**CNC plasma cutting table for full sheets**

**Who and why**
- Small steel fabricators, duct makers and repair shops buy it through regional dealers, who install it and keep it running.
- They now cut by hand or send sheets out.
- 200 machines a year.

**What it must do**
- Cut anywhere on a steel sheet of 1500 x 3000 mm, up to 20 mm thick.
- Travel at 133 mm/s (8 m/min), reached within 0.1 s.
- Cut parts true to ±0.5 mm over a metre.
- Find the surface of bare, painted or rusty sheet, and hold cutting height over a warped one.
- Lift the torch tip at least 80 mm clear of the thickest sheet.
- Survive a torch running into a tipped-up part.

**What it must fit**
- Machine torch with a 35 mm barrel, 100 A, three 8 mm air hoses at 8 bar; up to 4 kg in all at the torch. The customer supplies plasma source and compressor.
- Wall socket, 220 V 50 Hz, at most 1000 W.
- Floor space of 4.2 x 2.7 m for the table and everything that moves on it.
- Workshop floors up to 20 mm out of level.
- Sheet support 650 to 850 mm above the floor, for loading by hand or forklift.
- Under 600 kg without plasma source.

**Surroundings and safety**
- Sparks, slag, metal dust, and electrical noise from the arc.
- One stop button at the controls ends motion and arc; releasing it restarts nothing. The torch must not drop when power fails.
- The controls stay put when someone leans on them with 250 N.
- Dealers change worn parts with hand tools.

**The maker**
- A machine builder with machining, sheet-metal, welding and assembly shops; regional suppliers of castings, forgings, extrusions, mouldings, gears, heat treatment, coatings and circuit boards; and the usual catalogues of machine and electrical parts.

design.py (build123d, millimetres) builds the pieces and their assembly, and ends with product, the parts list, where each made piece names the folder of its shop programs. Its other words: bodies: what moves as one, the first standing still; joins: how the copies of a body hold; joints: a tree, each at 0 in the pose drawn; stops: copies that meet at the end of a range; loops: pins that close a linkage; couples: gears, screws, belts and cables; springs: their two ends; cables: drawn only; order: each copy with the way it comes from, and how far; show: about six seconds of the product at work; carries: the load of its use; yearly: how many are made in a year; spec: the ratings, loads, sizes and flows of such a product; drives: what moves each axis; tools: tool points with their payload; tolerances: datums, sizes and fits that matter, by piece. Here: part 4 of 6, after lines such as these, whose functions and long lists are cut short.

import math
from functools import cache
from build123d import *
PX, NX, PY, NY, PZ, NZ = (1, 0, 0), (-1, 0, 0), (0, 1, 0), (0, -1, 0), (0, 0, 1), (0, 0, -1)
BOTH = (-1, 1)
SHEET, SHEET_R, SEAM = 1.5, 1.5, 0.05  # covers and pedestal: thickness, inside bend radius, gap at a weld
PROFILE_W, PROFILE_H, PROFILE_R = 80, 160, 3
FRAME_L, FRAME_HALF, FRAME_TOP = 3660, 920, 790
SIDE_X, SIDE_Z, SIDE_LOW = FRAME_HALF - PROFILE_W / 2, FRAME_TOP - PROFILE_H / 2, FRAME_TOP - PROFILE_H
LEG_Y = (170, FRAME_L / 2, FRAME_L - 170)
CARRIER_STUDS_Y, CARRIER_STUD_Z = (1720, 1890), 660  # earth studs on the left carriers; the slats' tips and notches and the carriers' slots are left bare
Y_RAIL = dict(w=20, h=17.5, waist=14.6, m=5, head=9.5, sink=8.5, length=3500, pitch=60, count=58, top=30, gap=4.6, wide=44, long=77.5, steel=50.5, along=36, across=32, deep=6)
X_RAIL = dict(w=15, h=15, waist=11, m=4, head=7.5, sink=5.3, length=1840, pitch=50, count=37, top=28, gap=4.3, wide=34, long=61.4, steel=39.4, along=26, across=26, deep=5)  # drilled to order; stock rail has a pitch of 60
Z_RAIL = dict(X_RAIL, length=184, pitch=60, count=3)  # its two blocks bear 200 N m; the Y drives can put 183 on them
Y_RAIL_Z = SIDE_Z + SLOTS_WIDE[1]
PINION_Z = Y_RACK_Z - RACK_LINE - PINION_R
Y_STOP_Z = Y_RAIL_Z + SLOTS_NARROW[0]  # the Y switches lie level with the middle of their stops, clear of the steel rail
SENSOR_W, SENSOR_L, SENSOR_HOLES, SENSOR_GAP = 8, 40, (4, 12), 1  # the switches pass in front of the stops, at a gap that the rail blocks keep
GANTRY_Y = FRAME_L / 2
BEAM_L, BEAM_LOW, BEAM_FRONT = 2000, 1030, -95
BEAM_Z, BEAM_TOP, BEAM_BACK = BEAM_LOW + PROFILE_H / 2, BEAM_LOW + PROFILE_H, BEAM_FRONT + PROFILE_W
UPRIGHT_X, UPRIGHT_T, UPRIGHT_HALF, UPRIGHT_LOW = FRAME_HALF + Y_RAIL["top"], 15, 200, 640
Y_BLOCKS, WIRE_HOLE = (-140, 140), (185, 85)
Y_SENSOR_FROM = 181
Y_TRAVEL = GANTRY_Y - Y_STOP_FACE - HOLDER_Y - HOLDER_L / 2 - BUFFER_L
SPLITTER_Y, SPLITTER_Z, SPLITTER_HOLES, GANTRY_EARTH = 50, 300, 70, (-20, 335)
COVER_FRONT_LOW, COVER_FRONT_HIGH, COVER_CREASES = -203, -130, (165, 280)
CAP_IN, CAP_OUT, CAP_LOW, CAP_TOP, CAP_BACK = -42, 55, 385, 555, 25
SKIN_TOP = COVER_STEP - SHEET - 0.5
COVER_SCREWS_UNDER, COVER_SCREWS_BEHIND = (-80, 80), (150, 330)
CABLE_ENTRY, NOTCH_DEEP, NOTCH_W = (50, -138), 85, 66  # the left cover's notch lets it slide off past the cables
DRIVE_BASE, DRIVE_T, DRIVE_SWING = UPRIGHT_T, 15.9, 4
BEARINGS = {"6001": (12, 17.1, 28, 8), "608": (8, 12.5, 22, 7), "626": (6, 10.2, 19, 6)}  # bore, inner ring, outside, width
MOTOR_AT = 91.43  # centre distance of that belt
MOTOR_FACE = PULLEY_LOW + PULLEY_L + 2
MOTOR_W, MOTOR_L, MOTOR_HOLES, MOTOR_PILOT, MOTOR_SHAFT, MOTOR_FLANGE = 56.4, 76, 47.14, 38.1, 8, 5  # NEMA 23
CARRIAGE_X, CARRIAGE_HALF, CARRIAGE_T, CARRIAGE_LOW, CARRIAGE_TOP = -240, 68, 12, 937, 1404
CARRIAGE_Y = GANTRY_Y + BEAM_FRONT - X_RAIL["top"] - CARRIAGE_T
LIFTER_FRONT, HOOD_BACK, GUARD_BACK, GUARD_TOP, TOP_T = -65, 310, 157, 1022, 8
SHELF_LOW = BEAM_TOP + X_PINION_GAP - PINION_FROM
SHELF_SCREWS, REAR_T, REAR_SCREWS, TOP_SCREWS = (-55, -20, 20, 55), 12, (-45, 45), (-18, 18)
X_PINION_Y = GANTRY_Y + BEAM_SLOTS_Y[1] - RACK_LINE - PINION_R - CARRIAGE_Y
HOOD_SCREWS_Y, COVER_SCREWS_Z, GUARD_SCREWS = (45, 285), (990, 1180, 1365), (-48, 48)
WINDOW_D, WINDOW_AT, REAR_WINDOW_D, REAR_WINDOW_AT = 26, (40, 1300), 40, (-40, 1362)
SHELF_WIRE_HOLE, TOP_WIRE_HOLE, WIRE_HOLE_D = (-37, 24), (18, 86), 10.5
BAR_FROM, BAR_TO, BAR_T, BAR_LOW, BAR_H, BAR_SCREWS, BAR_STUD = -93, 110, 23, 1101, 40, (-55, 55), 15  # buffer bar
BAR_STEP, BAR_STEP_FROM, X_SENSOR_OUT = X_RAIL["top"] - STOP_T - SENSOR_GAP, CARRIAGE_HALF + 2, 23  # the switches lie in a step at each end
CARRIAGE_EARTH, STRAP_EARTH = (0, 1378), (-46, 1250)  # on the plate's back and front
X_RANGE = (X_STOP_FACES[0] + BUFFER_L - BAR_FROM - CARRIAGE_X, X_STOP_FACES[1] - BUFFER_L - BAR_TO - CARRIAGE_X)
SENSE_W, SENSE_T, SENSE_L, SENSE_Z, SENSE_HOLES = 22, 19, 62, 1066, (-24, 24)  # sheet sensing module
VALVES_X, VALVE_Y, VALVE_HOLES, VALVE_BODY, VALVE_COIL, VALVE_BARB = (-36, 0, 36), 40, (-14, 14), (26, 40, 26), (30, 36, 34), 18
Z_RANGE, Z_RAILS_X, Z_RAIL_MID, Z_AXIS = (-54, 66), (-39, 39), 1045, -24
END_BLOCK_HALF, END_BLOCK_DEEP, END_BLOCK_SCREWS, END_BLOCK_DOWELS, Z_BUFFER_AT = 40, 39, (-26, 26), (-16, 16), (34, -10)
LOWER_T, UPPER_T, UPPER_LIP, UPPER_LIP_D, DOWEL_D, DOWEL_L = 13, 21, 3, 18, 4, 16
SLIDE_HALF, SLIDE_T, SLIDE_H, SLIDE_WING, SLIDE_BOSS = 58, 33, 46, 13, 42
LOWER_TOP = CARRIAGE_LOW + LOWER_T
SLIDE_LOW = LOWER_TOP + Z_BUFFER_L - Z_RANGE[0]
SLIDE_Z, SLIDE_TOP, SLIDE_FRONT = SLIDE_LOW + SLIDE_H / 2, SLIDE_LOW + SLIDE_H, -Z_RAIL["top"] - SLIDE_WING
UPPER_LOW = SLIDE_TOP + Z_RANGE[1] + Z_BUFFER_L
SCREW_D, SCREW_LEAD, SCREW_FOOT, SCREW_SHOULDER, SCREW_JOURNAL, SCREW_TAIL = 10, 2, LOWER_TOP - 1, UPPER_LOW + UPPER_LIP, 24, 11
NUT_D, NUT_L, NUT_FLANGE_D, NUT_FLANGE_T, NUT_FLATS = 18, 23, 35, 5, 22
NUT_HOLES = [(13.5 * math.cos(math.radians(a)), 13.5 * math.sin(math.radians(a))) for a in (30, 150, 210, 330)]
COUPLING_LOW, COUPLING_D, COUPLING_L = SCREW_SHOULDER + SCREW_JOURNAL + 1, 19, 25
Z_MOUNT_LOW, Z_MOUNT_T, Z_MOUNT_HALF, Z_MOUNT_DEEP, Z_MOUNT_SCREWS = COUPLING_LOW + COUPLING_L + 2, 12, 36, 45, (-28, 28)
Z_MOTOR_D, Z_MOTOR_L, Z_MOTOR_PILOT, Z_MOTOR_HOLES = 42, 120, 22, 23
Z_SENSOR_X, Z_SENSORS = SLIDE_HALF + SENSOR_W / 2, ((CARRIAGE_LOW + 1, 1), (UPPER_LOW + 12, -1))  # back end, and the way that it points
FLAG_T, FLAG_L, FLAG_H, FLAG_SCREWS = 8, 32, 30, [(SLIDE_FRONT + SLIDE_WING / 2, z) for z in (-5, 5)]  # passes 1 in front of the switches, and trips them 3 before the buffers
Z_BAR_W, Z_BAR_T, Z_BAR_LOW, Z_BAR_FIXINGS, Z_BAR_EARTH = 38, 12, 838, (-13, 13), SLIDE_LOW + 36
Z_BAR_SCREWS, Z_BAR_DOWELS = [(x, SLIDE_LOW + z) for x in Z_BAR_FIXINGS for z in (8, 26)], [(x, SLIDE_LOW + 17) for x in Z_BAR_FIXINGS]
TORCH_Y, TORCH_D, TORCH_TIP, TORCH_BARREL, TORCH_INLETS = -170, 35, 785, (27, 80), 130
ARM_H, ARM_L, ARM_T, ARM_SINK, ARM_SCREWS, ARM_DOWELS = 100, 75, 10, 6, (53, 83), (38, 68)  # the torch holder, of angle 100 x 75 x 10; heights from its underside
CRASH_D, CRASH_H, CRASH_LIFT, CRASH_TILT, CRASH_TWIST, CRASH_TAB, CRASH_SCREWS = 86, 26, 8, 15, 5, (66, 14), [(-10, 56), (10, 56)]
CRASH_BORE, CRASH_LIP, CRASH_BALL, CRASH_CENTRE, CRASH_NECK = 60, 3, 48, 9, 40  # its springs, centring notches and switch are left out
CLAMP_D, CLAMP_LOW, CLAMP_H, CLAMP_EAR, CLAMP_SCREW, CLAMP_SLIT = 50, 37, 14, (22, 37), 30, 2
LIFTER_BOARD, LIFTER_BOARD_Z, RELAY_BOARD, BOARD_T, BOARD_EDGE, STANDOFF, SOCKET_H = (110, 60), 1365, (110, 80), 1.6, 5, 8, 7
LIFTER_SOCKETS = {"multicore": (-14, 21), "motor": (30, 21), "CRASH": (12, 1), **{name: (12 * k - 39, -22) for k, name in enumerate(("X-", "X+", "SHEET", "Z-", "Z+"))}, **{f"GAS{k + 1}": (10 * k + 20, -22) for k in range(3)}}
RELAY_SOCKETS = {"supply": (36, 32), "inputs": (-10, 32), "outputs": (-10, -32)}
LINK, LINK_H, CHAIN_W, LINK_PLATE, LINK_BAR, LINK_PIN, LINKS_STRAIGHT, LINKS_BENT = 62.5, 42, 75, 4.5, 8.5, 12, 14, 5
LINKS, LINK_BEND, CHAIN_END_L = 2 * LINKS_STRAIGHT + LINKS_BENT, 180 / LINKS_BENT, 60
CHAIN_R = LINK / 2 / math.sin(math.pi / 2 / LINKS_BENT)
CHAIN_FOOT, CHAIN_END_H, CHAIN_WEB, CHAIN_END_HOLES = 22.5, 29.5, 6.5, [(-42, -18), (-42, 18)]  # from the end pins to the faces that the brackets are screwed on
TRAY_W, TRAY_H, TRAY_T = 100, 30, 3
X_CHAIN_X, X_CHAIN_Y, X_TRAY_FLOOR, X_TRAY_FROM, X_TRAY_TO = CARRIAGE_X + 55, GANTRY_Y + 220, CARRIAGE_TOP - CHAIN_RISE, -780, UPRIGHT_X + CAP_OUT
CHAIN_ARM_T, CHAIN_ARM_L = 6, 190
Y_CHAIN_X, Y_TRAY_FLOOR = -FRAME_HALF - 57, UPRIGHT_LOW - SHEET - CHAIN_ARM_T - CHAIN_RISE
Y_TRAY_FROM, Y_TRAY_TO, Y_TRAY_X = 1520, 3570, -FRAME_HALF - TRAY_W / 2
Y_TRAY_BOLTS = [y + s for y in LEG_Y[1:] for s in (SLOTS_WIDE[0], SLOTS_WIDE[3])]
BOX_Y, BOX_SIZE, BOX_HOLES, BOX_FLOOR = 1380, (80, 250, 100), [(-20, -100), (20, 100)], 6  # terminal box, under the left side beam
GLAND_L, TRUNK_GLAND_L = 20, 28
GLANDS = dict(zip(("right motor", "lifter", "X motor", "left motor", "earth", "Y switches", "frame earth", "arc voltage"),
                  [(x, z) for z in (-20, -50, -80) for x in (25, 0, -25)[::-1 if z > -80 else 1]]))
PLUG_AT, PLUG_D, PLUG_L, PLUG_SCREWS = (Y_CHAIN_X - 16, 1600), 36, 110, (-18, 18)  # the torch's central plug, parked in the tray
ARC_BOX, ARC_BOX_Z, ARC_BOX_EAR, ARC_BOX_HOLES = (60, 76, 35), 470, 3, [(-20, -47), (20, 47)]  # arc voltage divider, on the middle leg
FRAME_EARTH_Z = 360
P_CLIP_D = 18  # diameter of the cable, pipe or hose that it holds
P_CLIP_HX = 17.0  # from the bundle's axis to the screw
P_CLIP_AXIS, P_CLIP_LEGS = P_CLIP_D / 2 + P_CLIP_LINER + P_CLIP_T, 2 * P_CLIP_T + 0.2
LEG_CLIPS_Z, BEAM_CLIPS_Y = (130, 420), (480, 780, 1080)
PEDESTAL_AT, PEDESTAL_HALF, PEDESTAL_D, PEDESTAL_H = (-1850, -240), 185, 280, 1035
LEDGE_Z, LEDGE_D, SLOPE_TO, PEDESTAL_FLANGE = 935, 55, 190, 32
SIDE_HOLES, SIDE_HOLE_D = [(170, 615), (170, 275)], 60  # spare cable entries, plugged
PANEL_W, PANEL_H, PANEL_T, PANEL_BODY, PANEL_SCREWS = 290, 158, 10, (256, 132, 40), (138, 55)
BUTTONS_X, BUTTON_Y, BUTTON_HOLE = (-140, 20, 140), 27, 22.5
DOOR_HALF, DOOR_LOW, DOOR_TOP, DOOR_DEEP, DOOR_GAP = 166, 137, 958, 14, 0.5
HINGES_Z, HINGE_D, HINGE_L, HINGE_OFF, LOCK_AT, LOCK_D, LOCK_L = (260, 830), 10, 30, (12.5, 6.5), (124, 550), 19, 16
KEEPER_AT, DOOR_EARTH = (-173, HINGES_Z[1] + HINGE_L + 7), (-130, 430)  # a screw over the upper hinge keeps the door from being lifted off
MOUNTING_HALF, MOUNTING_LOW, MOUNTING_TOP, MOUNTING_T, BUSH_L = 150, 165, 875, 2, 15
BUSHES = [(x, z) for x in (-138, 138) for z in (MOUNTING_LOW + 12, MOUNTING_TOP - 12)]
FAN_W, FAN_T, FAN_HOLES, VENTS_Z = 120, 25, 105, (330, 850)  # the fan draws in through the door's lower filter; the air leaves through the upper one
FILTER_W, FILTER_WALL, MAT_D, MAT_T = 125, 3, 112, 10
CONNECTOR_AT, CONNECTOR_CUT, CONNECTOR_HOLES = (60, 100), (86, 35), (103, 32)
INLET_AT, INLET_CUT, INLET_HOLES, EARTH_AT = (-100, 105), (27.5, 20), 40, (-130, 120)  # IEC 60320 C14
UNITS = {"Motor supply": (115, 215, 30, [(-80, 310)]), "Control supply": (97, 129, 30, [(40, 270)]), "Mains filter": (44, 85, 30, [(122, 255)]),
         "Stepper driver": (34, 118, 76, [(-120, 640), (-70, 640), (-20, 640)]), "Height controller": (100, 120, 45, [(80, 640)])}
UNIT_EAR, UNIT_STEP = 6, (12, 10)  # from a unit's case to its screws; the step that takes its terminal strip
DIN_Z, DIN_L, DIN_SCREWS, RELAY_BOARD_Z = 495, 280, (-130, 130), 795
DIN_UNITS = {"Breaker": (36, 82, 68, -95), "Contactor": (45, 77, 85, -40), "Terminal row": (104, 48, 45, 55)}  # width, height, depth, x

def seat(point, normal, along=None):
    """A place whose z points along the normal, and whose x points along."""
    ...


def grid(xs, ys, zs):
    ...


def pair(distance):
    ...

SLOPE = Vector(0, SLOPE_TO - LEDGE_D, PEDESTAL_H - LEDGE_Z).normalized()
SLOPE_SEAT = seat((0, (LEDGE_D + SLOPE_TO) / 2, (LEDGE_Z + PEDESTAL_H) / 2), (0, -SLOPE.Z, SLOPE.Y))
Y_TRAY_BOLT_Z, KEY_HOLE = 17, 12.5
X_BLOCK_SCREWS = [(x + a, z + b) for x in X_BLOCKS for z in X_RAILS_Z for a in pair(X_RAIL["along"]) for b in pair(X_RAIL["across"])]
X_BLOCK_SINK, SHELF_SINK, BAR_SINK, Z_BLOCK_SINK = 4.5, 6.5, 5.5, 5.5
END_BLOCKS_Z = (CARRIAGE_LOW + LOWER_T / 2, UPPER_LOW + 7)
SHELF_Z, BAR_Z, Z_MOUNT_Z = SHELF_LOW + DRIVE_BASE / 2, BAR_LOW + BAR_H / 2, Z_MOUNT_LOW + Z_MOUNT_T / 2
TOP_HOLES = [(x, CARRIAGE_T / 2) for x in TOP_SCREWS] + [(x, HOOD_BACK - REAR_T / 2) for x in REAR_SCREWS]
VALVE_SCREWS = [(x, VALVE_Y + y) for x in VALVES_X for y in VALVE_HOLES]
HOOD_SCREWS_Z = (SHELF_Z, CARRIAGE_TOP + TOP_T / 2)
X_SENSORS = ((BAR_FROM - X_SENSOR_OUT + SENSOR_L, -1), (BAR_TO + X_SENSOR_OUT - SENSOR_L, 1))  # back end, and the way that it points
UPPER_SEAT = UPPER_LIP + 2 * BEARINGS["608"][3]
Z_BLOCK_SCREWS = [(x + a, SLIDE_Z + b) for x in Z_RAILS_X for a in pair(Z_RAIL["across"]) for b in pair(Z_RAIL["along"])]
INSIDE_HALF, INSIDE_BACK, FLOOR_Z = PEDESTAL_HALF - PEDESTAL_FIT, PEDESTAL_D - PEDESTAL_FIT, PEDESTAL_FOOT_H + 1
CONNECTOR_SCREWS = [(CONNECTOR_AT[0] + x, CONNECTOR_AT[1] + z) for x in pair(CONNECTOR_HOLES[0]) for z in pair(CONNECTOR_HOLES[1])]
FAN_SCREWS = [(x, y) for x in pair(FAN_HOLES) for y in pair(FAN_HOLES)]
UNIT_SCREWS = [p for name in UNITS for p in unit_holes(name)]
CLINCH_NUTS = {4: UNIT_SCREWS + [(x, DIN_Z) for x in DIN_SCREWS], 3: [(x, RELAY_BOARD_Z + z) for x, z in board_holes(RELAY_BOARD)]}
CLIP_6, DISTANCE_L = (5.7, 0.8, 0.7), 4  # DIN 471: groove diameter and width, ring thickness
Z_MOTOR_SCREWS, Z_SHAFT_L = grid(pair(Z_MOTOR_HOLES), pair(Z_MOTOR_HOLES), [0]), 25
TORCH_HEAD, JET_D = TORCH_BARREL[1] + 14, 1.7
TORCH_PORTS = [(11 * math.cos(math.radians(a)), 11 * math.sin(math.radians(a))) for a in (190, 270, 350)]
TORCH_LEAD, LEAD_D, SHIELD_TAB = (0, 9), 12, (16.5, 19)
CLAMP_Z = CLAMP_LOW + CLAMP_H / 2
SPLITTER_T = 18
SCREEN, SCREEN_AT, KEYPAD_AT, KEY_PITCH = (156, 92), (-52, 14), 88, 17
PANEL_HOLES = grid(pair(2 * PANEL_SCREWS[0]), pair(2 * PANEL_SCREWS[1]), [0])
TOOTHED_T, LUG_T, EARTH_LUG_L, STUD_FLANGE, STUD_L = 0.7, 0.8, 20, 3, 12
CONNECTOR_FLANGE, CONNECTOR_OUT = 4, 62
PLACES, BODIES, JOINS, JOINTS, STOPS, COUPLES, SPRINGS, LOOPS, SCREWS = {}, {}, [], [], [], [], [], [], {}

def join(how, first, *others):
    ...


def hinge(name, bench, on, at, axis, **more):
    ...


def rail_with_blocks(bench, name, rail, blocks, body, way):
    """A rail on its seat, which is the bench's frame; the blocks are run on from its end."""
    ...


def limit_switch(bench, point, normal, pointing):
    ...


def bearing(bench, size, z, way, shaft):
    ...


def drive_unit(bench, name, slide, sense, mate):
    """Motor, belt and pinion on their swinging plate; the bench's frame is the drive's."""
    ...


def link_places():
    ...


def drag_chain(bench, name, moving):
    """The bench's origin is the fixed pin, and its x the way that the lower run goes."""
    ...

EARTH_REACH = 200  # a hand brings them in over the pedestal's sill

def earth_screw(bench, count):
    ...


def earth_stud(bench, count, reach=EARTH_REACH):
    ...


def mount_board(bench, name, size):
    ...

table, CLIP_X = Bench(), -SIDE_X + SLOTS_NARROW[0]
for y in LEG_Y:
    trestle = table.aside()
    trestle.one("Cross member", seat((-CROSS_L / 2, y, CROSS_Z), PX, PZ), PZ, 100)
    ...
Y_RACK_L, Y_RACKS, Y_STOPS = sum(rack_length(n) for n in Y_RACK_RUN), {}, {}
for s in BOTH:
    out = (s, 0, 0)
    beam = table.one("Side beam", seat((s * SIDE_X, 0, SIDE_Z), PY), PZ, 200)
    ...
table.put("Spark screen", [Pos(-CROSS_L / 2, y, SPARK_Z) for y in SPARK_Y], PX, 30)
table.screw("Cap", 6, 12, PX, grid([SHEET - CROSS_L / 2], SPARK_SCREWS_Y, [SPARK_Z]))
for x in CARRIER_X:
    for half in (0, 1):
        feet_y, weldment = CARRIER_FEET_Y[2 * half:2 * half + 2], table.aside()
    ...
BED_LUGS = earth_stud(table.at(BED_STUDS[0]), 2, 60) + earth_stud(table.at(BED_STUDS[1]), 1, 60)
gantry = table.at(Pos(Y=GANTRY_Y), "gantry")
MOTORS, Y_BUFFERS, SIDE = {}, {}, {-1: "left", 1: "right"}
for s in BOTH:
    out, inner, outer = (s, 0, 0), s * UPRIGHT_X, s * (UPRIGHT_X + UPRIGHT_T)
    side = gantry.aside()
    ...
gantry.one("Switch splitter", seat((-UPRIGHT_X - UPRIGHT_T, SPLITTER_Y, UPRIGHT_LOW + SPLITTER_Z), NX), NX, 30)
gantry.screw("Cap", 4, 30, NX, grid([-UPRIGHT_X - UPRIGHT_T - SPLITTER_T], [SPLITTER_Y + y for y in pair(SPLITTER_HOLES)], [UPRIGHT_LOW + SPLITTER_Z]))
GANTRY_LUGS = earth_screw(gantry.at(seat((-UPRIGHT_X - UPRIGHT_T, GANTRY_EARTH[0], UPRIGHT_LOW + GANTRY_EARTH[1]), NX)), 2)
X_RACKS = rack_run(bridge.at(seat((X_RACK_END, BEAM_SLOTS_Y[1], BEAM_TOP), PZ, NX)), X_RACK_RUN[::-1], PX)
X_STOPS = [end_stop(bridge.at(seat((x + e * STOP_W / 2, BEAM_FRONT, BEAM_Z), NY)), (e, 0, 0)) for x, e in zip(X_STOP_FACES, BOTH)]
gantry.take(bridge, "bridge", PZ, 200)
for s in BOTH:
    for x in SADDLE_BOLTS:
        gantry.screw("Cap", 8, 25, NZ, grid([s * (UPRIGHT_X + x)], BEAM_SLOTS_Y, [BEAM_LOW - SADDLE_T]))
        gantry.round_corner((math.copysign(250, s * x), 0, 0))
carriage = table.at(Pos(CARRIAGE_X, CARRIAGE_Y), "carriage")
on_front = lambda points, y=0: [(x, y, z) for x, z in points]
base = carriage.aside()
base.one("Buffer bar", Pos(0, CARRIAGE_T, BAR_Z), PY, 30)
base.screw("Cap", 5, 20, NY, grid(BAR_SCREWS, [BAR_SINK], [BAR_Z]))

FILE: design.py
X_BUFFERS = [base.one("Buffer", seat((x, CARRIAGE_T + BAR_STUD, BAR_Z), way), way, 15) for x, way in ((BAR_FROM, NX), (BAR_TO, PX))]
for x, way in X_SENSORS:
    limit_switch(base, (x, CARRIAGE_T + BAR_STEP, BEAM_Z), NY, (way, 0, 0))
carriage.take(base, "carriage plate", NY, 60)
carriage.screw("Cap", 4, 12, NY, on_front(X_BLOCK_SCREWS, X_BLOCK_SINK))

hood = carriage.aside()
hood.one("Motor shelf", Pos(Z=SHELF_LOW), PZ, 20)
MOTORS["X"] = drive_unit(hood.at(Pos(0, X_PINION_Y, SHELF_LOW)), "X", "X", 1, X_RACKS[1])
hood.one("Hood rear plate", seat((0, HOOD_BACK, SHELF_LOW + DRIVE_BASE), NY), PY, 20)
hood.screw("Cap", 5, 25, NZ, grid(REAR_SCREWS, [HOOD_BACK - REAR_T / 2], [SHELF_LOW]))
carriage.take(hood, "hood", PZ, 230)
carriage.screw("Cap", 6, 20, NY, grid(SHELF_SCREWS, [SHELF_SINK], [SHELF_Z]))
CARRIAGE_LUGS = earth_screw(carriage.at(seat((CARRIAGE_EARTH[0], CARRIAGE_T, CARRIAGE_EARTH[1]), PY, NZ)), 2)

# Lifter
for x in Z_RAILS_X:
    rail_with_blocks(carriage.at(seat((x, 0, Z_RAIL_MID), NY, PZ)), "Z", Z_RAIL, [SLIDE_Z - Z_RAIL_MID], "lifter", PX)
for z, way in Z_SENSORS:
    limit_switch(carriage, (Z_SENSOR_X, 0, z), NY, (0, 0, way))
STRAP_LUGS = earth_screw(carriage.at(seat((STRAP_EARTH[0], 0, STRAP_EARTH[1]), NY, NX)), 1)

axis = carriage.at(Pos(Y=Z_AXIS))
screw_set = axis.aside()
z_slide = screw_set.one("Z slide", Pos(Z=SLIDE_LOW), NY, 40, "lifter")
screw_set.one("Switch flag", seat((SLIDE_HALF, -Z_AXIS, SLIDE_Z), PX), PX, 20, "lifter")
screw_set.screw("Countersunk", 4, 16, PX, [(SLIDE_HALF + FLAG_T, y - Z_AXIS, SLIDE_Z + z) for y, z in FLAG_SCREWS], "lifter")
ball_screw, ball_nut = screw_set.step(screw_set.lay("Ball screw", [Pos(Z=SCREW_FOOT)], "Z screw") + screw_set.lay("Ball nut", [Pos(Z=SLIDE_TOP)], "lifter"), PZ, 140)
screw_set.screw("Cap", 4, 12, PZ, [(x, y, SLIDE_TOP + NUT_FLANGE_T) for x, y in NUT_HOLES], "lifter")
head = screw_set.aside()
upper_block = head.one("Upper bearing block", Pos(Z=UPPER_LOW), PZ, 30)
rings = [bearing(head, "608", SCREW_SHOULDER + k * BEARINGS["608"][3], PZ, "Z screw") for k in (0, 1)]
join("snap", upper_block, head.one("Circlip 22", Pos(Z=UPPER_LOW + UPPER_SEAT), PZ, 10))
upper_buffer = head.one("Z buffer", seat((*Z_BUFFER_AT, UPPER_LOW), NZ), NZ, 15)
screw_set.take(head, "upper bearing", PZ, 45)
screw_set.one("Distance ring", Pos(Z=UPPER_LOW + UPPER_SEAT), PZ, 25, "Z screw")
screw_set.one("Lock nut M8, thread lock", Pos(Z=UPPER_LOW + UPPER_SEAT + DISTANCE_L), PZ, 20, "Z screw")
tail = bearing(screw_set, "626", SCREW_FOOT - BEARINGS["626"][3], NZ, "Z screw")
join("snap", ball_screw, screw_set.one("Circlip 6", Pos(Z=SCREW_FOOT - BEARINGS["626"][3] - CLIP_6[2]), NZ, 10, "Z screw"))
screw_set.one("Lower bearing block", Pos(Z=CARRIAGE_LOW), NZ, 20)
lower_buffer = screw_set.one("Z buffer", Pos(*Z_BUFFER_AT, LOWER_TOP), PZ, 15)
coupling = screw_set.one("Shaft coupling", Pos(Z=COUPLING_LOW), PZ, 15, "Z screw")
join("press", ball_screw, rings[0][0], rings[1][0], tail[0])
join("press", upper_block, rings[0][1], rings[1][1])

axis.take(screw_set, "Z screw with slide", NY, 50)
carriage.screw("Cap", 5, 50, NY, grid(END_BLOCK_SCREWS, [-END_BLOCK_DEEP], END_BLOCKS_Z))
carriage.screw("Cap", 4, 12, NY, on_front(Z_BLOCK_SCREWS, SLIDE_FRONT + Z_BLOCK_SINK), "lifter")

z_drive = axis.aside()
z_drive.one("Z motor bracket", Pos(Z=Z_MOUNT_LOW), NZ, 20)
on_bracket = [Pos(Z=Z_MOUNT_LOW + Z_MOUNT_T)]
MOTORS["Z"] = z_drive.step(z_drive.lay("Z motor", on_bracket) + z_drive.lay("Z motor shaft", on_bracket, "Z screw"), PZ, 30)
z_drive.screw("Cap", 4, 16, NZ, [(x, y, Z_MOUNT_LOW) for x, y, _ in Z_MOTOR_SCREWS])
axis.take(z_drive, "Z motor with bracket", PZ, 230)
join("clamp", coupling, ball_screw, MOTORS["Z"][1])
carriage.screw("Cap", 5, 55, NY, grid(Z_MOUNT_SCREWS, [-Z_MOUNT_DEEP], [Z_MOUNT_Z]))
mount_board(carriage.at(seat((0, 0, LIFTER_BOARD_Z), NY)), "Lifter board", LIFTER_BOARD)
carriage.one("Spatter guard", Pos(Z=CARRIAGE_LOW), NZ, 100)
carriage.screw("Button", 4, 10, NZ, grid(GUARD_SCREWS, [CARRIAGE_T / 2], [CARRIAGE_LOW - SHEET]))

arm, BAR_FRONT = carriage.aside("lifter"), SLIDE_FRONT - Z_BAR_T
z_bar = arm.one("Z bar", Pos(0, SLIDE_FRONT, Z_BAR_LOW), NY, 20)
join("press", z_bar, *arm.put("Dowel", [seat((x, SLIDE_FRONT - DOWEL_L / 2, z), PY) for x, z in Z_BAR_DOWELS], PY, 12))
join("press", z_bar, *arm.put("Dowel", [seat((0, BAR_FRONT + DOWEL_L / 2, Z_BAR_LOW + z), NY) for z in ARM_DOWELS], NY, 12))
arm.one("Torch holder", Pos(0, BAR_FRONT, Z_BAR_LOW) * Rot(Z=180), NY, 20)
arm.screw("Cap", 6, 16, NY, grid([0], [BAR_FRONT - ARM_T + ARM_SINK], [Z_BAR_LOW + z for z in ARM_SCREWS]), name="Cap screw M6x16, thread lock")
crash = arm.at(Pos(0, TORCH_Y, Z_BAR_LOW - CRASH_H))
crash_housing, crash_seat, crash_collar = crash.step([copy for part, body in (("housing", "lifter"), ("seat", "float"), ("collar", "torch")) for copy in crash.lay(f"Torch mount {part}", [Location()], body)], NZ, 60)
crash.screw("Cap", 6, 25, NZ, [(x, y, CRASH_H - CRASH_TAB[1]) for x, y in CRASH_SCREWS])
carriage.take(arm, "torch arm", NY, 40)
carriage.screw("Cap", 5, 20, NY, on_front(Z_BAR_SCREWS, BAR_FRONT), "lifter")
STRAP_LUGS += earth_screw(carriage.at(seat((0, BAR_FRONT, Z_BAR_EARTH), NY, PZ), "lifter"), 1)

lid = carriage.aside()
lid.one("Lifter top plate", Pos(Z=CARRIAGE_TOP), PZ, 20)
VALVE_Z = CARRIAGE_TOP + TOP_T
for x in VALVES_X:
    stack = (("Valve body", 0), ("Valve coil", VALVE_BODY[2]), ("Valve cap", VALVE_BODY[2] + VALVE_COIL[2]))
    lid.step([copy for name, z in stack for copy in lid.lay(name, [Pos(x, VALVE_Y, VALVE_Z + z)])], PZ, 20)
lid.screw("Cap", 4, 16, NZ, [(x, y, CARRIAGE_TOP) for x, y in VALVE_SCREWS])
carriage.take(lid, "top plate with valves", PZ, 30)
carriage.screw("Button", 5, 20, PZ, [(x, y, VALVE_Z) for x, y in TOP_HOLES])

# Covers
carriage.one("Lifter cover", Pos(Z=CARRIAGE_LOW), NY, 85)
for s in BOTH:
    out, face = (s, 0, 0), s * (CARRIAGE_HALF + SHEET)
    carriage.screw("Button", 4, 10, out, grid([face], [CARRIAGE_T / 2], COVER_SCREWS_Z))
    carriage.one("Hood side", seat((min(face, s * CARRIAGE_HALF), 0, SHELF_LOW), PX), out, 30)
    carriage.screw("Button", 4, 10, out, grid([face], HOOD_SCREWS_Y, HOOD_SCREWS_Z))
    cover = gantry.at(Pos(s * UPRIGHT_X, 0, UPRIGHT_LOW))
    weldment, name = cover.aside(), SIDE[s].capitalize()
    skin = weldment.one(f"{name} cover skin", Location(), out, 20)
    front = weldment.one(f"{name} cover front", Location(), NY, 20)
    back = weldment.one(f"{name} cover back", Location(), PY, 340)
    cap = weldment.one("Cap side", seat((min(s * CAP_OUT, s * (CAP_OUT - SHEET)), COVER_FRONT_HIGH + SHEET + SEAM, SKIN_TOP + SEAM), PX), out, 20)
    join("weld", skin, front, back, cap)
    join("weld", cap, front, back)
    if s < 0:
        join("glue", skin, weldment.one("Edge strip", Location(), PX, NOTCH_DEEP))
    cover.take(weldment, f"{SIDE[s]} cover", out, 220)
    cover.screw("Button", 5, 12, PY, grid([s * UPRIGHT_T / 2], [UPRIGHT_HALF + SHEET], COVER_SCREWS_BEHIND))
gantry.screw("Button", 5, 12, NZ, grid([UPRIGHT_X + UPRIGHT_T / 2], COVER_SCREWS_UNDER, [UPRIGHT_LOW - SHEET]))
module = carriage.at(seat((CARRIAGE_HALF + SHEET, CARRIAGE_T / 2, SENSE_Z), PX))
module.one("Sensing module", Location(), PZ, 30)
module.screw("Cap", 4, 30, PZ, grid([0], SENSE_HOLES, [SENSE_T]))

# Torch
torch = carriage.at(Pos(0, TORCH_Y, TORCH_TIP), "torch")
TORCH_PARTS = [copy for part in ("body", "nozzle", "shield") for copy in torch.lay(f"Torch {part}", [Location()])]
join("clamp", crash_collar, torch.step(TORCH_PARTS + torch.lay("Torch inlet", [Pos(x, y, TORCH_HEAD) for x, y in TORCH_PORTS]), PZ, 90)[0])
torch.screw("Cap", 5, 20, PX, [(CLAMP_EAR[0] / 2, -CLAMP_SCREW, Z_BAR_LOW - CRASH_H + CLAMP_Z - TORCH_TIP)])

# Drag chains
x_chain = table.at(Pos(X_CHAIN_X, X_CHAIN_Y, X_TRAY_FLOOR + CHAIN_FOOT), "gantry")
drag_chain(x_chain, "X chain", "carriage")

table.one("Y chain tray", Pos(Y_TRAY_X, Y_TRAY_FROM, Y_TRAY_FLOOR - TRAY_T), NX, 120)
table.screw("Cap", 6, 12, NX, grid([-FRAME_HALF - TRAY_T], Y_TRAY_BOLTS, [Y_TRAY_FLOOR - TRAY_T + Y_TRAY_BOLT_Z]))
plug = table.at(Pos(*PLUG_AT, Y_TRAY_FLOOR))
plug.one("Torch plug", Location(), PZ, 60)
plug.screw("Button", 5, 10, NZ, grid([0], PLUG_SCREWS, [-TRAY_T]))
y_chain = table.at(Location((Y_CHAIN_X, GANTRY_Y, Y_TRAY_FLOOR + CHAIN_FOOT), 90))
ARM_LOW = UPRIGHT_LOW - SHEET - CHAIN_ARM_T
gantry.one("Chain arm", Pos(Y_CHAIN_X, 0, ARM_LOW), NZ, 20)
gantry.screw("Countersunk", 5, 20, NZ, grid([-UPRIGHT_X - UPRIGHT_T / 2], COVER_SCREWS_UNDER, [ARM_LOW]))
drag_chain(y_chain, "Y chain", "gantry")

# Terminal box, arc voltage divider, the frame's earth, and the clips of the trunk cable
terminal_box = table.at(Pos(-SIDE_X, BOX_Y, SIDE_LOW))
terminal_box.one("Terminal box", Location(), NZ, 300)
terminal_box.screw("Cap", 6, 16, NZ, [(x, y, -BOX_FLOOR) for x, y in BOX_HOLES], name="Cap screw M6x16, thread lock")
terminal_box.round_corner((0, 0, -280))
arc_box = table.at(seat((-SIDE_X, LEG_Y[1] - PROFILE_H / 2, ARC_BOX_Z), NY))
arc_box.one("Arc voltage divider", Location(), PZ, 40)
arc_box.screw("Cap", 6, 12, PZ, [(x, y, ARC_BOX_EAR) for x, y in ARC_BOX_HOLES])
FRAME_LUGS = earth_screw(table.at(seat((CLIP_X, LEG_Y[1] - PROFILE_H / 2, FRAME_EARTH_Z), NY)), 3)
CLIPS = [table.at(seat((CLIP_X, LEG_Y[0] + PROFILE_H / 2, z), PY, NX)) for z in LEG_CLIPS_Z] + [table.at(seat((CLIP_X, y, SIDE_LOW), NZ, NX)) for y in BEAM_CLIPS_Y]
for clip in CLIPS:
    clip.step(clip.lay("P-clip band", [Pos(X=-P_CLIP_HX)]) + clip.lay("P-clip liner", [Pos(X=-P_CLIP_HX)]), PZ, 30)
    clip.screw("Cap", 6, 12, PZ, [(0, 0, P_CLIP_LEGS)])

# Pedestal
pedestal = table.at(Pos(*PEDESTAL_AT)).aside()
shell = pedestal.one("Pedestal shell", Location(), PZ, 20)
floor = pedestal.one("Pedestal floor", Location(), NZ, 160)
join("weld", shell, floor, pedestal.one("Pedestal top", Location(), PZ, 110))
FOOT_CORNERS = [(s * (PEDESTAL_HALF - SHEET), PEDESTAL_D / 2 + e * (PEDESTAL_D / 2 - SHEET), 0) for s, e in ((-1, -1), (1, -1), (1, 1), (-1, 1))]
join("weld", shell, *pedestal.put("Anchor tab", [Location(at, 90 * k) for k, at in enumerate(FOOT_CORNERS)], NZ, 10))
for bush in pedestal.put("Weld bush", [seat((x, SHEET, z), PY) for x, z in BUSHES], PY, 290):
    join("weld", bush, shell)
join("weld", pedestal.one("Weld bush", seat((KEEPER_AT[0], PEDESTAL_D - SHEET, KEEPER_AT[1]), NY), NY, 20), shell)
pedestal.round_corner((60, 0, 0), (0, 100, 0))
stud = pedestal.at(Pos(*EARTH_AT, FLOOR_Z + SHEET))
join("weld", stud.one("Earth stud", Location(), PZ, EARTH_REACH), floor)
HINGE_AT = (-DOOR_HALF - HINGE_OFF[0], PEDESTAL_D + HINGE_OFF[1])
HINGE_PINS = pedestal.put("Hinge pin half", [Pos(*HINGE_AT, z) for z in HINGES_Z], PY, 20)
join("weld", shell, *HINGE_PINS)

join("snap", shell, *pedestal.put("Hole plug", [seat((PEDESTAL_HALF, y, z), PX) for y, z in SIDE_HOLES], PX, 15))
EARTH_LUGS = earth_stud(stud, 2)
inlet = pedestal.at(seat((INLET_AT[0], INSIDE_BACK, INLET_AT[1]), PY))
inlet.one("Mains inlet", Location(), PZ, 25)
inlet.screw("Cap", 3, 10, PZ, grid(pair(INLET_HOLES), [0], [3]))
inlet.put("Stop nut M3", [seat((x, 0, -SHEET), NZ) for x in pair(INLET_HOLES)], NZ, 10)
pedestal.one("Trunk connector", seat((CONNECTOR_AT[0], INSIDE_BACK, CONNECTOR_AT[1]), PY), PY, 20)
pedestal.screw("Button", 4, 12, PY, [(x, INSIDE_BACK + CONNECTOR_FLANGE, z) for x, z in CONNECTOR_SCREWS])
pedestal.put("Stop nut M4", [seat((x, INSIDE_BACK - SHEET, z), NY) for x, z in CONNECTOR_SCREWS], NY, 10)

panel = pedestal.at(SLOPE_SEAT)
faces = (("Controller", Location()), ("Controller screen", Pos(*SCREEN_AT, PANEL_T - 2)), ("Controller keypad", Pos(KEYPAD_AT, 0, PANEL_T)),
         ("Controller soft keys", Pos(SCREEN_AT[0], SCREEN_AT[1] - SCREEN[1] / 2 - KEY_PITCH, PANEL_T)))
panel.step([copy for name, place in faces for copy in panel.lay(name, [place])], PZ, 50)
panel.screw("Button", 4, 8, NZ, [(x, y, -SHEET) for x, y, _ in PANEL_HOLES])
for name, x in zip(("Key switch", "Start button", "Stop button"), BUTTONS_X):
    pedestal.one(name, Pos(x, BUTTON_Y, LEDGE_Z), PZ, 55)
    pedestal.one("Panel nut", seat((x, BUTTON_Y, LEDGE_Z - SHEET), NZ), NZ, 50)
    pedestal.round_corner((-x, 0, 0), (0, PEDESTAL_D, 0))

MOUNTING_FACE = SHEET + BUSH_L + MOUNTING_T
chassis = pedestal.aside()
mounting_plate = chassis.one("Mounting plate", Pos(Y=SHEET + BUSH_L), PY, 20)
for m, points in CLINCH_NUTS.items():
    join("press", mounting_plate, *chassis.put(f"Clinch nut M{m}", [seat((x, SHEET + BUSH_L, z), NY) for x, z in points], NY, 10))
on_plate = lambda x, z: seat((x, MOUNTING_FACE, z), PY, NX)
for name, (_, _, _, places) in UNITS.items():
    for x, z in places:
        chassis.step(chassis.lay(name, [on_plate(x, z)]) + chassis.lay(f"{name} terminals", [on_plate(x, z)]), PY, 90)
chassis.screw("Button", 4, 6, PY, [(x, MOUNTING_FACE + SHEET, z) for x, z in UNIT_SCREWS])
din_rail = chassis.one("DIN rail", on_plate(0, DIN_Z), PY, 20)
for name, (_, _, _, x) in DIN_UNITS.items():
    join("clamp", din_rail, chassis.one(name, on_plate(x, DIN_Z), PX, DIN_L))
chassis.screw("Button", 4, 6, PY, grid(DIN_SCREWS, [MOUNTING_FACE + 1], [DIN_Z]))
mount_board(chassis.at(on_plate(0, RELAY_BOARD_Z)), "Relay board", RELAY_BOARD)
pedestal.take(chassis, "mounting plate with its units", PY, 290)
pedestal.screw("Cap", 6, 12, PY, [(x, MOUNTING_FACE, z) for x, z in BUSHES])

leaf, DOOR_Y = pedestal.aside("door"), PEDESTAL_D + DOOR_DEEP
door = leaf.one("Pedestal door", Pos(Y=DOOR_Y), PY, 20)
join("weld", door, *leaf.put("Hinge socket half", [Pos(*HINGE_AT, z) for z in HINGES_Z], NX, 20))
stud = leaf.at(seat((DOOR_EARTH[0], DOOR_Y - SHEET, DOOR_EARTH[1]), NY, NX))
join("weld", stud.one("Earth stud", Location(), PZ, 20), door)
DOOR_LUG = earth_stud(stud, 1)[0]
join("glue", door, leaf.one("Door gasket", Pos(Y=DOOR_Y - SHEET), NY, 25))
VENTS = [leaf.at(seat((0, DOOR_Y, z), PY, NX)) for z in VENTS_Z]
VENTS[0].one("Fan", Pos(Z=-SHEET - FAN_T), NZ, 30)
for vent, screw_l, behind in zip(VENTS, (40, 12), (SHEET + FAN_T, SHEET)):
    vent.step(vent.lay("Filter grille", [Location()]) + vent.lay("Filter mat", [Location()]), PZ, 20)
    vent.screw("Button", 4, screw_l, PZ, [(x, y, FILTER_WALL) for x, y in FAN_SCREWS], name=f"Button screw M4x{screw_l}")  # locked by their nuts, as thread lock would crack the grille
    vent.put("Stop nut M4", [seat((x, y, -behind), NZ) for x, y in FAN_SCREWS], NZ, 15)
lock = leaf.at(seat((LOCK_AT[0], DOOR_Y, LOCK_AT[1]), PY))
lock.one("Lock barrel", Location(), PZ, 25)
lock.one("Lock nut M19", seat((0, 0, -SHEET), NZ), NZ, 20)
lock_cam = lock.one("Lock cam", Location(), NZ, 25, "lock")
pedestal.take(leaf, "door leaf", PZ, 16)
pedestal.round_corner((-7, 0, 0), (0, 100, 0))
pedestal.screw("Cap", 6, 12, PY, [(KEEPER_AT[0], PEDESTAL_D, KEEPER_AT[1])])
table.take(pedestal, "pedestal", PZ, 100)

JOINTS[:0] = [
    {"name": "Y", "type": "slide", "on": "frame", "moves": "gantry", "at": [FRAME_HALF + Y_RAIL["h"] / 2, GANTRY_Y, Y_RAIL_Z], "axis": PY, "range": [-Y_TRAVEL, Y_TRAVEL]},
    {"name": "X", "type": "slide", "on": "gantry", "moves": "carriage", "at": [CARRIAGE_X, GANTRY_Y + BEAM_FRONT - X_RAIL["h"] / 2, BEAM_Z], "axis": PX, "range": X_RANGE},
    {"name": "Z", "type": "slide", "on": "carriage", "moves": "lifter", "at": carriage.point((0, Z_AXIS, SLIDE_Z)), "axis": PZ, "range": Z_RANGE},
]
CRASH_PIVOT = crash.point((0, 0, CRASH_CENTRE))
JOINTS += [
    {"name": "float", "type": "slide", "on": "lifter", "moves": "float", "at": CRASH_PIVOT, "axis": PZ, "range": [0, CRASH_LIFT], "holds_by": "load"},
    {"name": "breakaway", "type": "ball", "on": "float", "moves": "torch", "at": CRASH_PIVOT, "axis": PZ, "holds_by": [crash_collar, crash_seat],
     "range": {"tilt": [-CRASH_TILT, CRASH_TILT], "lean": [-CRASH_TILT, CRASH_TILT], "turn": [-CRASH_TWIST, CRASH_TWIST]}},
]
hinge("Z screw", axis, "carriage", (0, 0, SCREW_SHOULDER), PZ)
hinge("door", pedestal, "frame", (*HINGE_AT, HINGES_Z[0]), PZ, range=[0, 217], after={"lock": 90}, holds_by=[lock_cam, shell])
hinge("lock", lock, "door", (0, 0, 0), PZ, range=[0, 90], holds_by=["Lock barrel-1", lock_cam])
COUPLES.append({"follows": "Z screw", "drive": "Z", "ratio": -360 / SCREW_LEAD, "between": [ball_screw, ball_nut], "unit": True})
STOPS += [{"joint": "Y", "at": e * Y_TRAVEL, "between": [Y_BUFFERS[1, e], Y_STOPS[1, e]]} for e in BOTH]
STOPS += [{"joint": "X", "at": at, "between": [buffer, stop]} for at, buffer, stop in zip(X_RANGE, X_BUFFERS, X_STOPS)]
STOPS += [{"joint": "Z", "at": at, "between": [z_slide, buffer]} for at, buffer in zip(Z_RANGE, (lower_buffer, upper_buffer))]
STOPS += [{"joint": "float", "at": at, "between": [crash_seat, crash_housing]} for at in (0, CRASH_LIFT)]


# ---------------------------------------------------------------- cables and hoses

CABLES = []
LAYER, EARTH = 5.5, "#7aa82c"  # half the distance of a chain's two layers; green and yellow
# Each line's place across a chain, and its layer. The divider parts the torch's lines from the rest, and the switches' cables lie farthest from them
LANES = {"torch lead": (21.5, 1), "hose 3": (21.5, -1), "hose 1": (10, 1), "hose 2": (10, -1), "right motor": (-3, 1), "left motor": (-3, -1),
         "X motor": (-12.5, -1), "earth": (-12.5, 1), "lifter": (-21.5, 1), "Y switches": (-22.5, -1)}


def via(bench, point, way, body=None):
    return [body or bench.body, bench.point(point), bench.way(Vector(way).normalized())]


def cable(d, colour, *points):
    CABLES.append({"d": d, "finish": f"{colour} rubber", "through": list(points)})


def braid(*points):
    CABLES.append({"d": 4, "finish": "copper", "through": list(points)})


def in_bundle(bench, point, way, side, line, body=None):
    """One line's place in a bundle whose middle runs through the point."""
    (lane, layer), way, side = LANES[line], Vector(way).normalized(), Vector(side).normalized()
    return via(bench, Vector(point) + side * lane + way.cross(side) * (layer * LAYER), way, body)


def through_chain(bench, name, moving, line):
    links = [in_bundle(bench.at(place), (LINK / 2, 0, 0), PX, PY, line, f"{name} link {k + 1}") for k, place in enumerate(link_places())]
    return [in_bundle(bench, (-CHAIN_END_L, 0, 0), PX, PY, line), *links, in_bundle(bench, (-CHAIN_END_L, 0, 2 * CHAIN_R), NX, PY, line, moving)]


def from_gland(line):
    x, z = GLANDS[line]
    return via(terminal_box, (x, BOX_SIZE[1] / 2 + GLAND_L, z), PY)


def to_gantry(line):
    """From the terminal box, or from the torch's plug, through the Y chain and up into the left cover."""
    start = from_gland(line) if line in GLANDS else in_bundle(y_chain, (PLUG_AT[1] + PLUG_L / 2 - GANTRY_Y, 0, 0), PX, PY, line)
    return [start, *through_chain(y_chain, "Y chain", "gantry", line),
            in_bundle(gantry, (-UPRIGHT_X - CABLE_ENTRY[0], CABLE_ENTRY[1], UPRIGHT_LOW + 25), PZ, NX, line), in_bundle(gantry, (-UPRIGHT_X - 55, -100, 830), PZ, NX, line)]


def along_gantry(line):
    """Behind the beam's end, along the tray and through the X chain."""
    tray_y, tray_z = X_CHAIN_Y - GANTRY_Y, X_TRAY_FLOOR + CHAIN_FOOT
    stations = (((-UPRIGHT_X - 60, 130, 1040), PZ, NX), ((-UPRIGHT_X + 15, 130, 1106), PX, PZ), ((X_TRAY_FROM - 10, tray_y, tray_z + 12), PX, PZ), ((X_TRAY_FROM + 260, tray_y, tray_z + 8), PX, (0, 1, 1)))
    return [*[in_bundle(gantry, *station, line) for station in stations], *through_chain(x_chain, "X chain", "carriage", line)]


def to_carriage(line):
    return [*to_gantry(line), in_bundle(gantry, (-UPRIGHT_X - 88, -45, 965), (0, 1, 0.5), NX, line), *along_gantry(line)]


def through_beam(lane, z):
    """From the left cover through the hollow of the gantry beam into the right one."""
    y, end = BEAM_FRONT + PROFILE_W / 2 + lane, BEAM_L / 2
    return [via(gantry, (-end - 27, y, z - 40), PZ), via(gantry, (-end + 5, y, z), PX), via(gantry, (end - 5, y, z), PX), via(gantry, (end + 27, y, z - 40), NZ)]


def down_to_torch(x, bow, end):
    """The bow in front of the lifter, which gives the torch its stroke."""
    return [via(carriage, (0.8 * x, LIFTER_FRONT - 15, VALVE_PORT_Z - 2), (0, -1, -0.2)), via(carriage, (*bow, 1190), NZ),
            via(carriage, (end[0] * 1.5, TORCH_Y + end[1] - 14, 985), (0, 0.3, -1), "lifter"), via(torch, end, NZ)]


CHAIN_BACK, VALVE_PORT_Z, VALVE_END = X_CHAIN_Y - CARRIAGE_Y, VALVE_Z + VALVE_BODY[2] / 2 + 2, VALVE_BODY[1] / 2 + VALVE_BARB
for k, (x, port, colour, bow) in enumerate(zip(VALVES_X, TORCH_PORTS, ("#2f6fb4", "#b43030", "#4a4a50"), ((-15, -255), (-5, -259), (3, -251)))):
    lane, layer = LANES[f"hose {k + 1}"]
    cable(8, colour, *to_carriage(f"hose {k + 1}"), via(carriage, (-39 - LAYER * layer, CHAIN_BACK + lane, 1412), PZ), via(carriage, (10 * k - 42, HOOD_BACK - 20, 1450 + 6 * k), NY),
          via(carriage, (x, VALVE_Y + VALVE_END, VALVE_PORT_Z), NY))
    cable(8, colour, via(carriage, (x, VALVE_Y - VALVE_END, VALVE_PORT_Z), NY), *down_to_torch(x, bow, (*port, TORCH_INLETS)))
# The torch lead runs unbroken from its plug to the torch; its spare length to the source is left out
cable(LEAD_D, "black", *to_carriage("torch lead"), via(carriage, (-58, CHAIN_BACK + LANES["torch lead"][0], 1416), PZ), via(carriage, (-60, HOOD_BACK, 1464), NY), via(carriage, (-60, 10, VALVE_PORT_Z), NY),
      *down_to_torch(-62, (-8, -242), (*TORCH_LEAD, TORCH_HEAD + 14)))

# Motors
MOTOR_LEADS, MOTOR_END = MOTOR_FACE + MOTOR_L - 14, MOTOR_AT + MOTOR_W / 2
in_rear_window = lambda x, z: via(carriage, (REAR_WINDOW_AT[0] + x, HOOD_BACK - REAR_T, REAR_WINDOW_AT[1] + z), NY)
cable(8, "grey", *to_carriage("X motor"), in_rear_window(-9, 3), via(carriage, (0, X_PINION_Y + MOTOR_END, SHELF_LOW + MOTOR_LEADS), NY))
cable(8, "grey", *to_gantry("left motor"), via(gantry, (-UPRIGHT_X - 95, -55, 925), (-0.5, 1, 0)), via(gantry, (-UPRIGHT_X - MOTOR_LEADS, 0, PINION_Z + MOTOR_END), NZ))
cable(8, "grey", *to_gantry("right motor"), *through_beam(-8, BEAM_Z - 40), via(gantry, (UPRIGHT_X + MOTOR_LEADS, 0, PINION_Z + MOTOR_END), NZ))

# Earth, from the terminal box to frame and bed, and to gantry, carriage and Z bar
LUG_END = (EARTH_LUG_L, 0, 2.5)
LOOP_X, LOOP_Z = -57, 1000  # where the leads to the Z bar hang in a loop
cable(4, EARTH, from_gland("frame earth"), via(arc_box, (28, -45, ARC_BOX[2] + 35), NY), via(FRAME_LUGS[1], LUG_END, NX))
braid(via(FRAME_LUGS[2], LUG_END, PX), via(table, (-800, CARRIER_STUDS_Y[0], FRAME_EARTH_Z - 20), (1, 0, 0.5)), via(BED_LUGS[0], LUG_END, NX))
braid(via(BED_LUGS[1], LUG_END, PX), via(BED_LUGS[2], LUG_END, NX))
cable(4, EARTH, *to_gantry("earth"), via(GANTRY_LUGS[0], LUG_END, NX))
cable(4, EARTH, via(GANTRY_LUGS[1], LUG_END, PX), via(gantry, (-UPRIGHT_X - 40, 60, 978), PY), *along_gantry("earth"), in_rear_window(0, 12), via(carriage, (-46, 60, CARRIAGE_EARTH[1]), NY), via(CARRIAGE_LUGS[0], LUG_END, NX))
cable(4, EARTH, via(STRAP_LUGS[0], LUG_END, PX), via(carriage, (LOOP_X + 8, BAR_FRONT - 4, UPPER_LOW + 20), NZ), via(carriage, (LOOP_X, BAR_FRONT - 4, LOOP_Z), NZ),
      via(carriage, (LOOP_X + 24, BAR_FRONT - 4, LOOP_Z), PZ, "lifter"), via(carriage, (LOOP_X + 24, BAR_FRONT - 4, Z_BAR_EARTH - 13), PZ, "lifter"), via(STRAP_LUGS[1], LUG_END, NX))

# Arc voltage, from the electrode's pin in the torch's plug and from the frame's earth
on_arc_box = lambda x, end: (x, end * ARC_BOX[1] / 2, ARC_BOX[2] - 10)
cable(6, "black", via(plug, (0, 35, CHAIN_FOOT + PLUG_D / 2), PZ), via(plug, (50, 45, 65), (1, 0.2, 0)), via(arc_box, (-ARC_BOX[0] / 2, -20, ARC_BOX[2] - 10), PX))
cable(3, "black", via(FRAME_LUGS[0], LUG_END, PX), via(arc_box, on_arc_box(0, -1), PY))
cable(6, "grey", from_gland("arc voltage"), via(arc_box, (0, 30, ARC_BOX[2]), NZ))

# Y switches
SPLITTER_X, SPLITTER_LOW = UPRIGHT_X + UPRIGHT_T + SPLITTER_T / 2, UPRIGHT_LOW + SPLITTER_Z - 15
cable(6, "grey", *to_gantry("Y switches"), via(gantry, (-SPLITTER_X, SPLITTER_Y - SPLITTER_HOLES / 2 - 6, SPLITTER_LOW + 15), PY))
for s in BOTH:
    for e in BOTH:
        y, z, port = e * WIRE_HOLE[0], UPRIGHT_LOW + WIRE_HOLE[1], SPLITTER_Y + 12 * e
        out = [via(gantry, (s * (UPRIGHT_X - 4), e * (Y_SENSOR_FROM + 8), Y_STOP_Z + SENSOR_W / 2), PZ), via(gantry, (s * (UPRIGHT_X - 4), e * (Y_SENSOR_FROM + 8), Y_RAIL_Z + SENSOR_W / 2), PZ),
               via(gantry, (s * (UPRIGHT_X - 11), y, z - 13), PZ), via(gantry, (s * (UPRIGHT_X + 2), y, z), (s, 0, 0)),
               via(gantry, (s * (UPRIGHT_X + 14), y, z), (s, 0, 0)), via(gantry, (s * (UPRIGHT_X + 28), y - 8 * e, z + 30), (0, -0.4 * e, 1))]
        if s < 0:
            cable(3, "black", *out, via(gantry, (-SPLITTER_X + 4, e * 95, 850), PZ), via(gantry, (-SPLITTER_X, port, SPLITTER_LOW), PZ))
        else:
            back = [[body, point, [-v for v in way]] for body, point, way in through_beam(9 + 3 * e, BEAM_Z - 40)[::-1]]
            cable(3, "black", *out, via(gantry, (UPRIGHT_X + 45, e * 85, 880), PZ), *back, via(gantry, (-UPRIGHT_X - 40, port - 30, 1000), PY), via(gantry, (-SPLITTER_X, port, SPLITTER_LOW + 30), NZ))

# In the lifter, every lead is plugged into its board
BOARD_FRONT = -STANDOFF - BOARD_T - SOCKET_H


def on_lifter_board(name, bow=18):
    """Up in front of the board, and round into the socket."""
    x, y = LIFTER_SOCKETS[name]
    return via(carriage, (x, BOARD_FRONT - bow, LIFTER_BOARD_Z + y - bow / 2), PZ), via(carriage, (x, BOARD_FRONT, LIFTER_BOARD_Z + y), PY)


cable(12, "grey", *to_carriage("lifter"), via(carriage, (-54, HOOD_BACK - 32, 1351), (-0.2, -1, -0.2)), via(carriage, (-50, 190, 1335), NY),
      via(carriage, (-WINDOW_AT[0], 0, WINDOW_AT[1] - 4), NY), via(carriage, (-27, -58, 1341), (0.3, 0, 1)), on_lifter_board("multicore")[1])

cable(5, "black", via(carriage, (10, Z_AXIS - 14, Z_MOUNT_LOW + Z_MOUNT_T + Z_MOTOR_L), PZ), *on_lifter_board("motor", 24))
for k, x in enumerate(VALVES_X):
    hole = (TOP_WIRE_HOLE[0] + 2.6 * math.cos(k * 2.1), TOP_WIRE_HOLE[1] + 2.6 * math.sin(k * 2.1))
    cable(3, "black", via(carriage, (x, VALVE_Y + VALVE_COIL[1] / 2, VALVE_Z + VALVE_BODY[2] + 22), PY), via(carriage, (*hole, VALVE_Z + 6), NZ), via(carriage, (*hole, CARRIAGE_TOP - 10), NZ), via(carriage, (WINDOW_AT[0] + 4 * (k - 1), 50, 1335), (0, -0.4, -1)),
          via(carriage, (WINDOW_AT[0] + 4 * (k - 1), CARRIAGE_T, WINDOW_AT[1]), NY), via(carriage, (WINDOW_AT[0] + 4 * (k - 1), -24, 1314), (0, -0.5, 1)), *on_lifter_board(f"GAS{k + 1}"))
SIGNALS = [[via(carriage, (x + way * 8, CARRIAGE_T + BAR_STEP - SENSOR_W / 2, BEAM_Z + SENSOR_W / 2), PZ), via(carriage, (way * 74, CARRIAGE_T + 6, 1165), (-way * 0.4, 0, 1))] for x, way in X_SENSORS]
from_module = lambda x: [via(carriage, (CARRIAGE_HALF + x, CARRIAGE_T / 2, SENSE_Z + SENSE_L / 2), PZ), via(carriage, (CARRIAGE_HALF + x, CARRIAGE_T / 2, BAR_LOW + BAR_H + 4), PZ),
                         via(carriage, (CARRIAGE_HALF + x, CARRIAGE_T + 8, 1178), (0, 0.4, 1))]


def through_shelf(k):
    hole, side = (SHELF_WIRE_HOLE[0] + 2.6 * math.cos(k * math.pi / 2), SHELF_WIRE_HOLE[1] + 2.6 * math.sin(k * math.pi / 2)), 1 if k else -1
    return via(carriage, (side * 52, CARRIAGE_T + 4 + 4 * k, 1200), (-side, 0, 0)), via(carriage, (*hole, SHELF_LOW - 3), PZ), via(carriage, (*hole, SHELF_LOW + 30), PZ)


for k, (name, start) in enumerate(zip(("X-", "X+", "SHEET"), [*SIGNALS, from_module(12)])):
    cable(3, "black", *start, *through_shelf(k), via(carriage, (-WINDOW_AT[0] + 4 * (k - 1), CARRIAGE_T, WINDOW_AT[1] + 6), NY), via(carriage, (-WINDOW_AT[0] + 4 * k, -24, 1322), (0.3, -0.5, 1)), *on_lifter_board(name))
cable(3, "black", *from_module(15), *through_shelf(3), via(CARRIAGE_LUGS[1], LUG_END, NX))  # the sheet sensing's return
BESIDE_BAR = (-Z_BAR_W / 2 - 2, SLIDE_FRONT - Z_BAR_T / 2)
cable(3, "black", via(crash, (-CRASH_D / 4, CRASH_D / 2 * math.cos(math.pi / 6), CRASH_H / 2), (-0.2, 1, 0)), via(carriage, (*BESIDE_BAR, Z_BAR_LOW + 50), PZ, "lifter"), via(carriage, (*BESIDE_BAR, Z_BAR_EARTH), PZ, "lifter"),
      via(carriage, (LOOP_X + 18, BESIDE_BAR[1], Z_BAR_EARTH), NZ, "lifter"), via(carriage, (LOOP_X + 18, BESIDE_BAR[1], LOOP_Z), NZ, "lifter"), via(carriage, (LOOP_X, BESIDE_BAR[1], LOOP_Z), PZ),
      via(carriage, (LOOP_X, BESIDE_BAR[1], 1270), PZ), via(carriage, (-15, -56, 1312), (1, 0, 0.8)), *on_lifter_board("CRASH"))  # the mount's switch
for k, (name, (z, way)) in enumerate(zip(("Z-", "Z+"), Z_SENSORS)):  # in front of the flag's way
    leaves, lane = z + way * 18, (Z_SENSOR_X + 2 - 5 * k, SLIDE_FRONT - 12)
    cable(3, "black", via(carriage, (Z_SENSOR_X, -SENSOR_W, leaves), NY), via(carriage, (Z_SENSOR_X, SLIDE_FRONT, leaves), NY), via(carriage, (*lane, leaves + 14), PZ), via(carriage, (*lane, 1280), PZ),
          via(carriage, (30, -42 + 4 * k, 1331), (-1, 0, 0.15)), *on_lifter_board(name, 14))
cable(4, "black", via(carriage, (CARRIAGE_HALF + 12, CARRIAGE_T / 2, SENSE_Z - SENSE_L / 2), NZ), via(carriage, (70, -100, 965), (-0.4, -1, 0)), via(carriage, (22, -175, 1005), (-0.3, -0.3, 1), "lifter"),
      via(carriage, (4, -160, 1022), (-1, 0.8, 0), "lifter"), via(carriage, (12, -145, 940), NZ, "lifter"), via(crash, (CRASH_D / 2 + 4, 12, CRASH_H + 8), NZ), via(crash, (CRASH_D / 2 + 4, 6, 6), NZ),
      via(torch, (SHIELD_TAB[0] + 12, 0, SHIELD_TAB[1]), NX), via(torch, (SHIELD_TAB[0], 0, SHIELD_TAB[1]), NX))  # sheet sensing, to the shield's tab

# The trunk lies on the floor, climbs behind the front leg, and runs under the left side beam to the terminal box
# Its spare length is left out, and so is the cable ramp that must cover it between pedestal and table
cable(P_CLIP_D, "black", via(pedestal, (CONNECTOR_AT[0], INSIDE_BACK + CONNECTOR_OUT, CONNECTOR_AT[1]), PY), via(pedestal, (125, 485, P_CLIP_D / 2 + 1), (1, 0.5, 0)), via(pedestal, (215, 502, P_CLIP_D / 2 + 1), PX),
      via(table, (-985, 262, P_CLIP_D / 2 + 1), PX), *[via(clip, (-P_CLIP_HX, 0, P_CLIP_AXIS), PY) for clip in CLIPS],
      via(terminal_box, (0, -BOX_SIZE[1] / 2 - TRUNK_GLAND_L, -BOX_SIZE[2] / 2), PY))


# In the pedestal
def terminal(name, x=0, k=0):
    """A screw on a unit's terminal strip, or on the front of a unit on the rail."""
    if name in DIN_UNITS:
        _, high, deep, middle = DIN_UNITS[name]
        return (middle + x, MOUNTING_FACE + 0.7 * deep, DIN_Z + (0.4 if k else -0.4) * high), PY
    _, high, deep, places = UNITS[name]
    return (places[k][0] + x, MOUNTING_FACE + deep, places[k][1] + (UNIT_STEP[0] - high) / 2), PY


def wire(d, colour, start, end):
    """Out of one terminal, across in front of the units, and into the other."""
    (a, out), (b, into) = start, end
    across = Vector(b[0] - a[0], 0, b[2] - a[2])
    middle = (Vector(a) + Vector(b)) / 2
    cable(d, colour, via(pedestal, a, out), via(pedestal, (middle.X, max(150, middle.Y), middle.Z), across), via(pedestal, b, -Vector(into)))


def on_inlet(x, z):
    return (INLET_AT[0] + x, INSIDE_BACK - 20, INLET_AT[1] + z), NY


def on_button(k, x):
    return (BUTTONS_X[k] + x, BUTTON_Y + 9, LEDGE_Z - 40), (0, 1, -0.4)


def on_connector(x):
    return (CONNECTOR_AT[0] + x, INSIDE_BACK - 14, CONNECTOR_AT[1] + 8), (0, -1, 1)


def on_controller(x):
    return tuple((SLOPE_SEAT * Pos(x, 20, -PANEL_BODY[2])).position), (0, SLOPE.Z, -SLOPE.Y)


def on_relay_board(name, pin=0):
    x, y = RELAY_SOCKETS[name]
    return (pin - x, MOUNTING_FACE + STANDOFF + BOARD_T + SOCKET_H, RELAY_BOARD_Z + y), PY


for colour, x in (("brown", -7), ("blue", 7)):
    wire(3, colour, on_inlet(x, -2), terminal("Breaker", x))
    wire(3, colour, terminal("Breaker", x, 1), terminal("Mains filter", x - 4))
    wire(3, colour, terminal("Mains filter", x + 4), terminal("Control supply", x - 30))
    wire(3, colour, terminal("Mains filter", x), terminal("Contactor", x, 1))
    wire(3, colour, terminal("Contactor", x), terminal("Motor supply", x - 35))
for lug, (end, out) in zip(EARTH_LUGS, (terminal("Terminal row", -46), on_inlet(0, 4))):
    cable(3, EARTH, via(lug, LUG_END, PX), via(lug, (EARTH_LUG_L + 20, 0, 32), PZ), via(pedestal, end, -Vector(out)))
for start, end in ((terminal("Terminal row", -41), terminal("Control supply", -8)), (terminal("Terminal row", -36), terminal("Motor supply", -12)), (terminal("Terminal row", -46, 1), on_connector(37))):
    wire(3, EARTH, start, end)
cable(3, EARTH, via(DOOR_LUG, LUG_END, PX), via(pedestal, (-135, 235, 340), (0, -1, 0)), via(pedestal, (-110, 160, 480), (0.4, 0, 1)), via(pedestal, terminal("Terminal row", -41, 1)[0], NY))
wire(2.5, "red", terminal("Terminal row", 10, 1), terminal("Contactor", 0, 1))
wire(2.5, "red", terminal("Contactor", 0), terminal("Height controller", -29))
wire(2.5, "black", terminal("Terminal row", 18, 1), terminal("Height controller", -21))
wire(5, "grey", terminal("Terminal row", 46), on_connector(22))  # 24 V for switches and sheet sensing
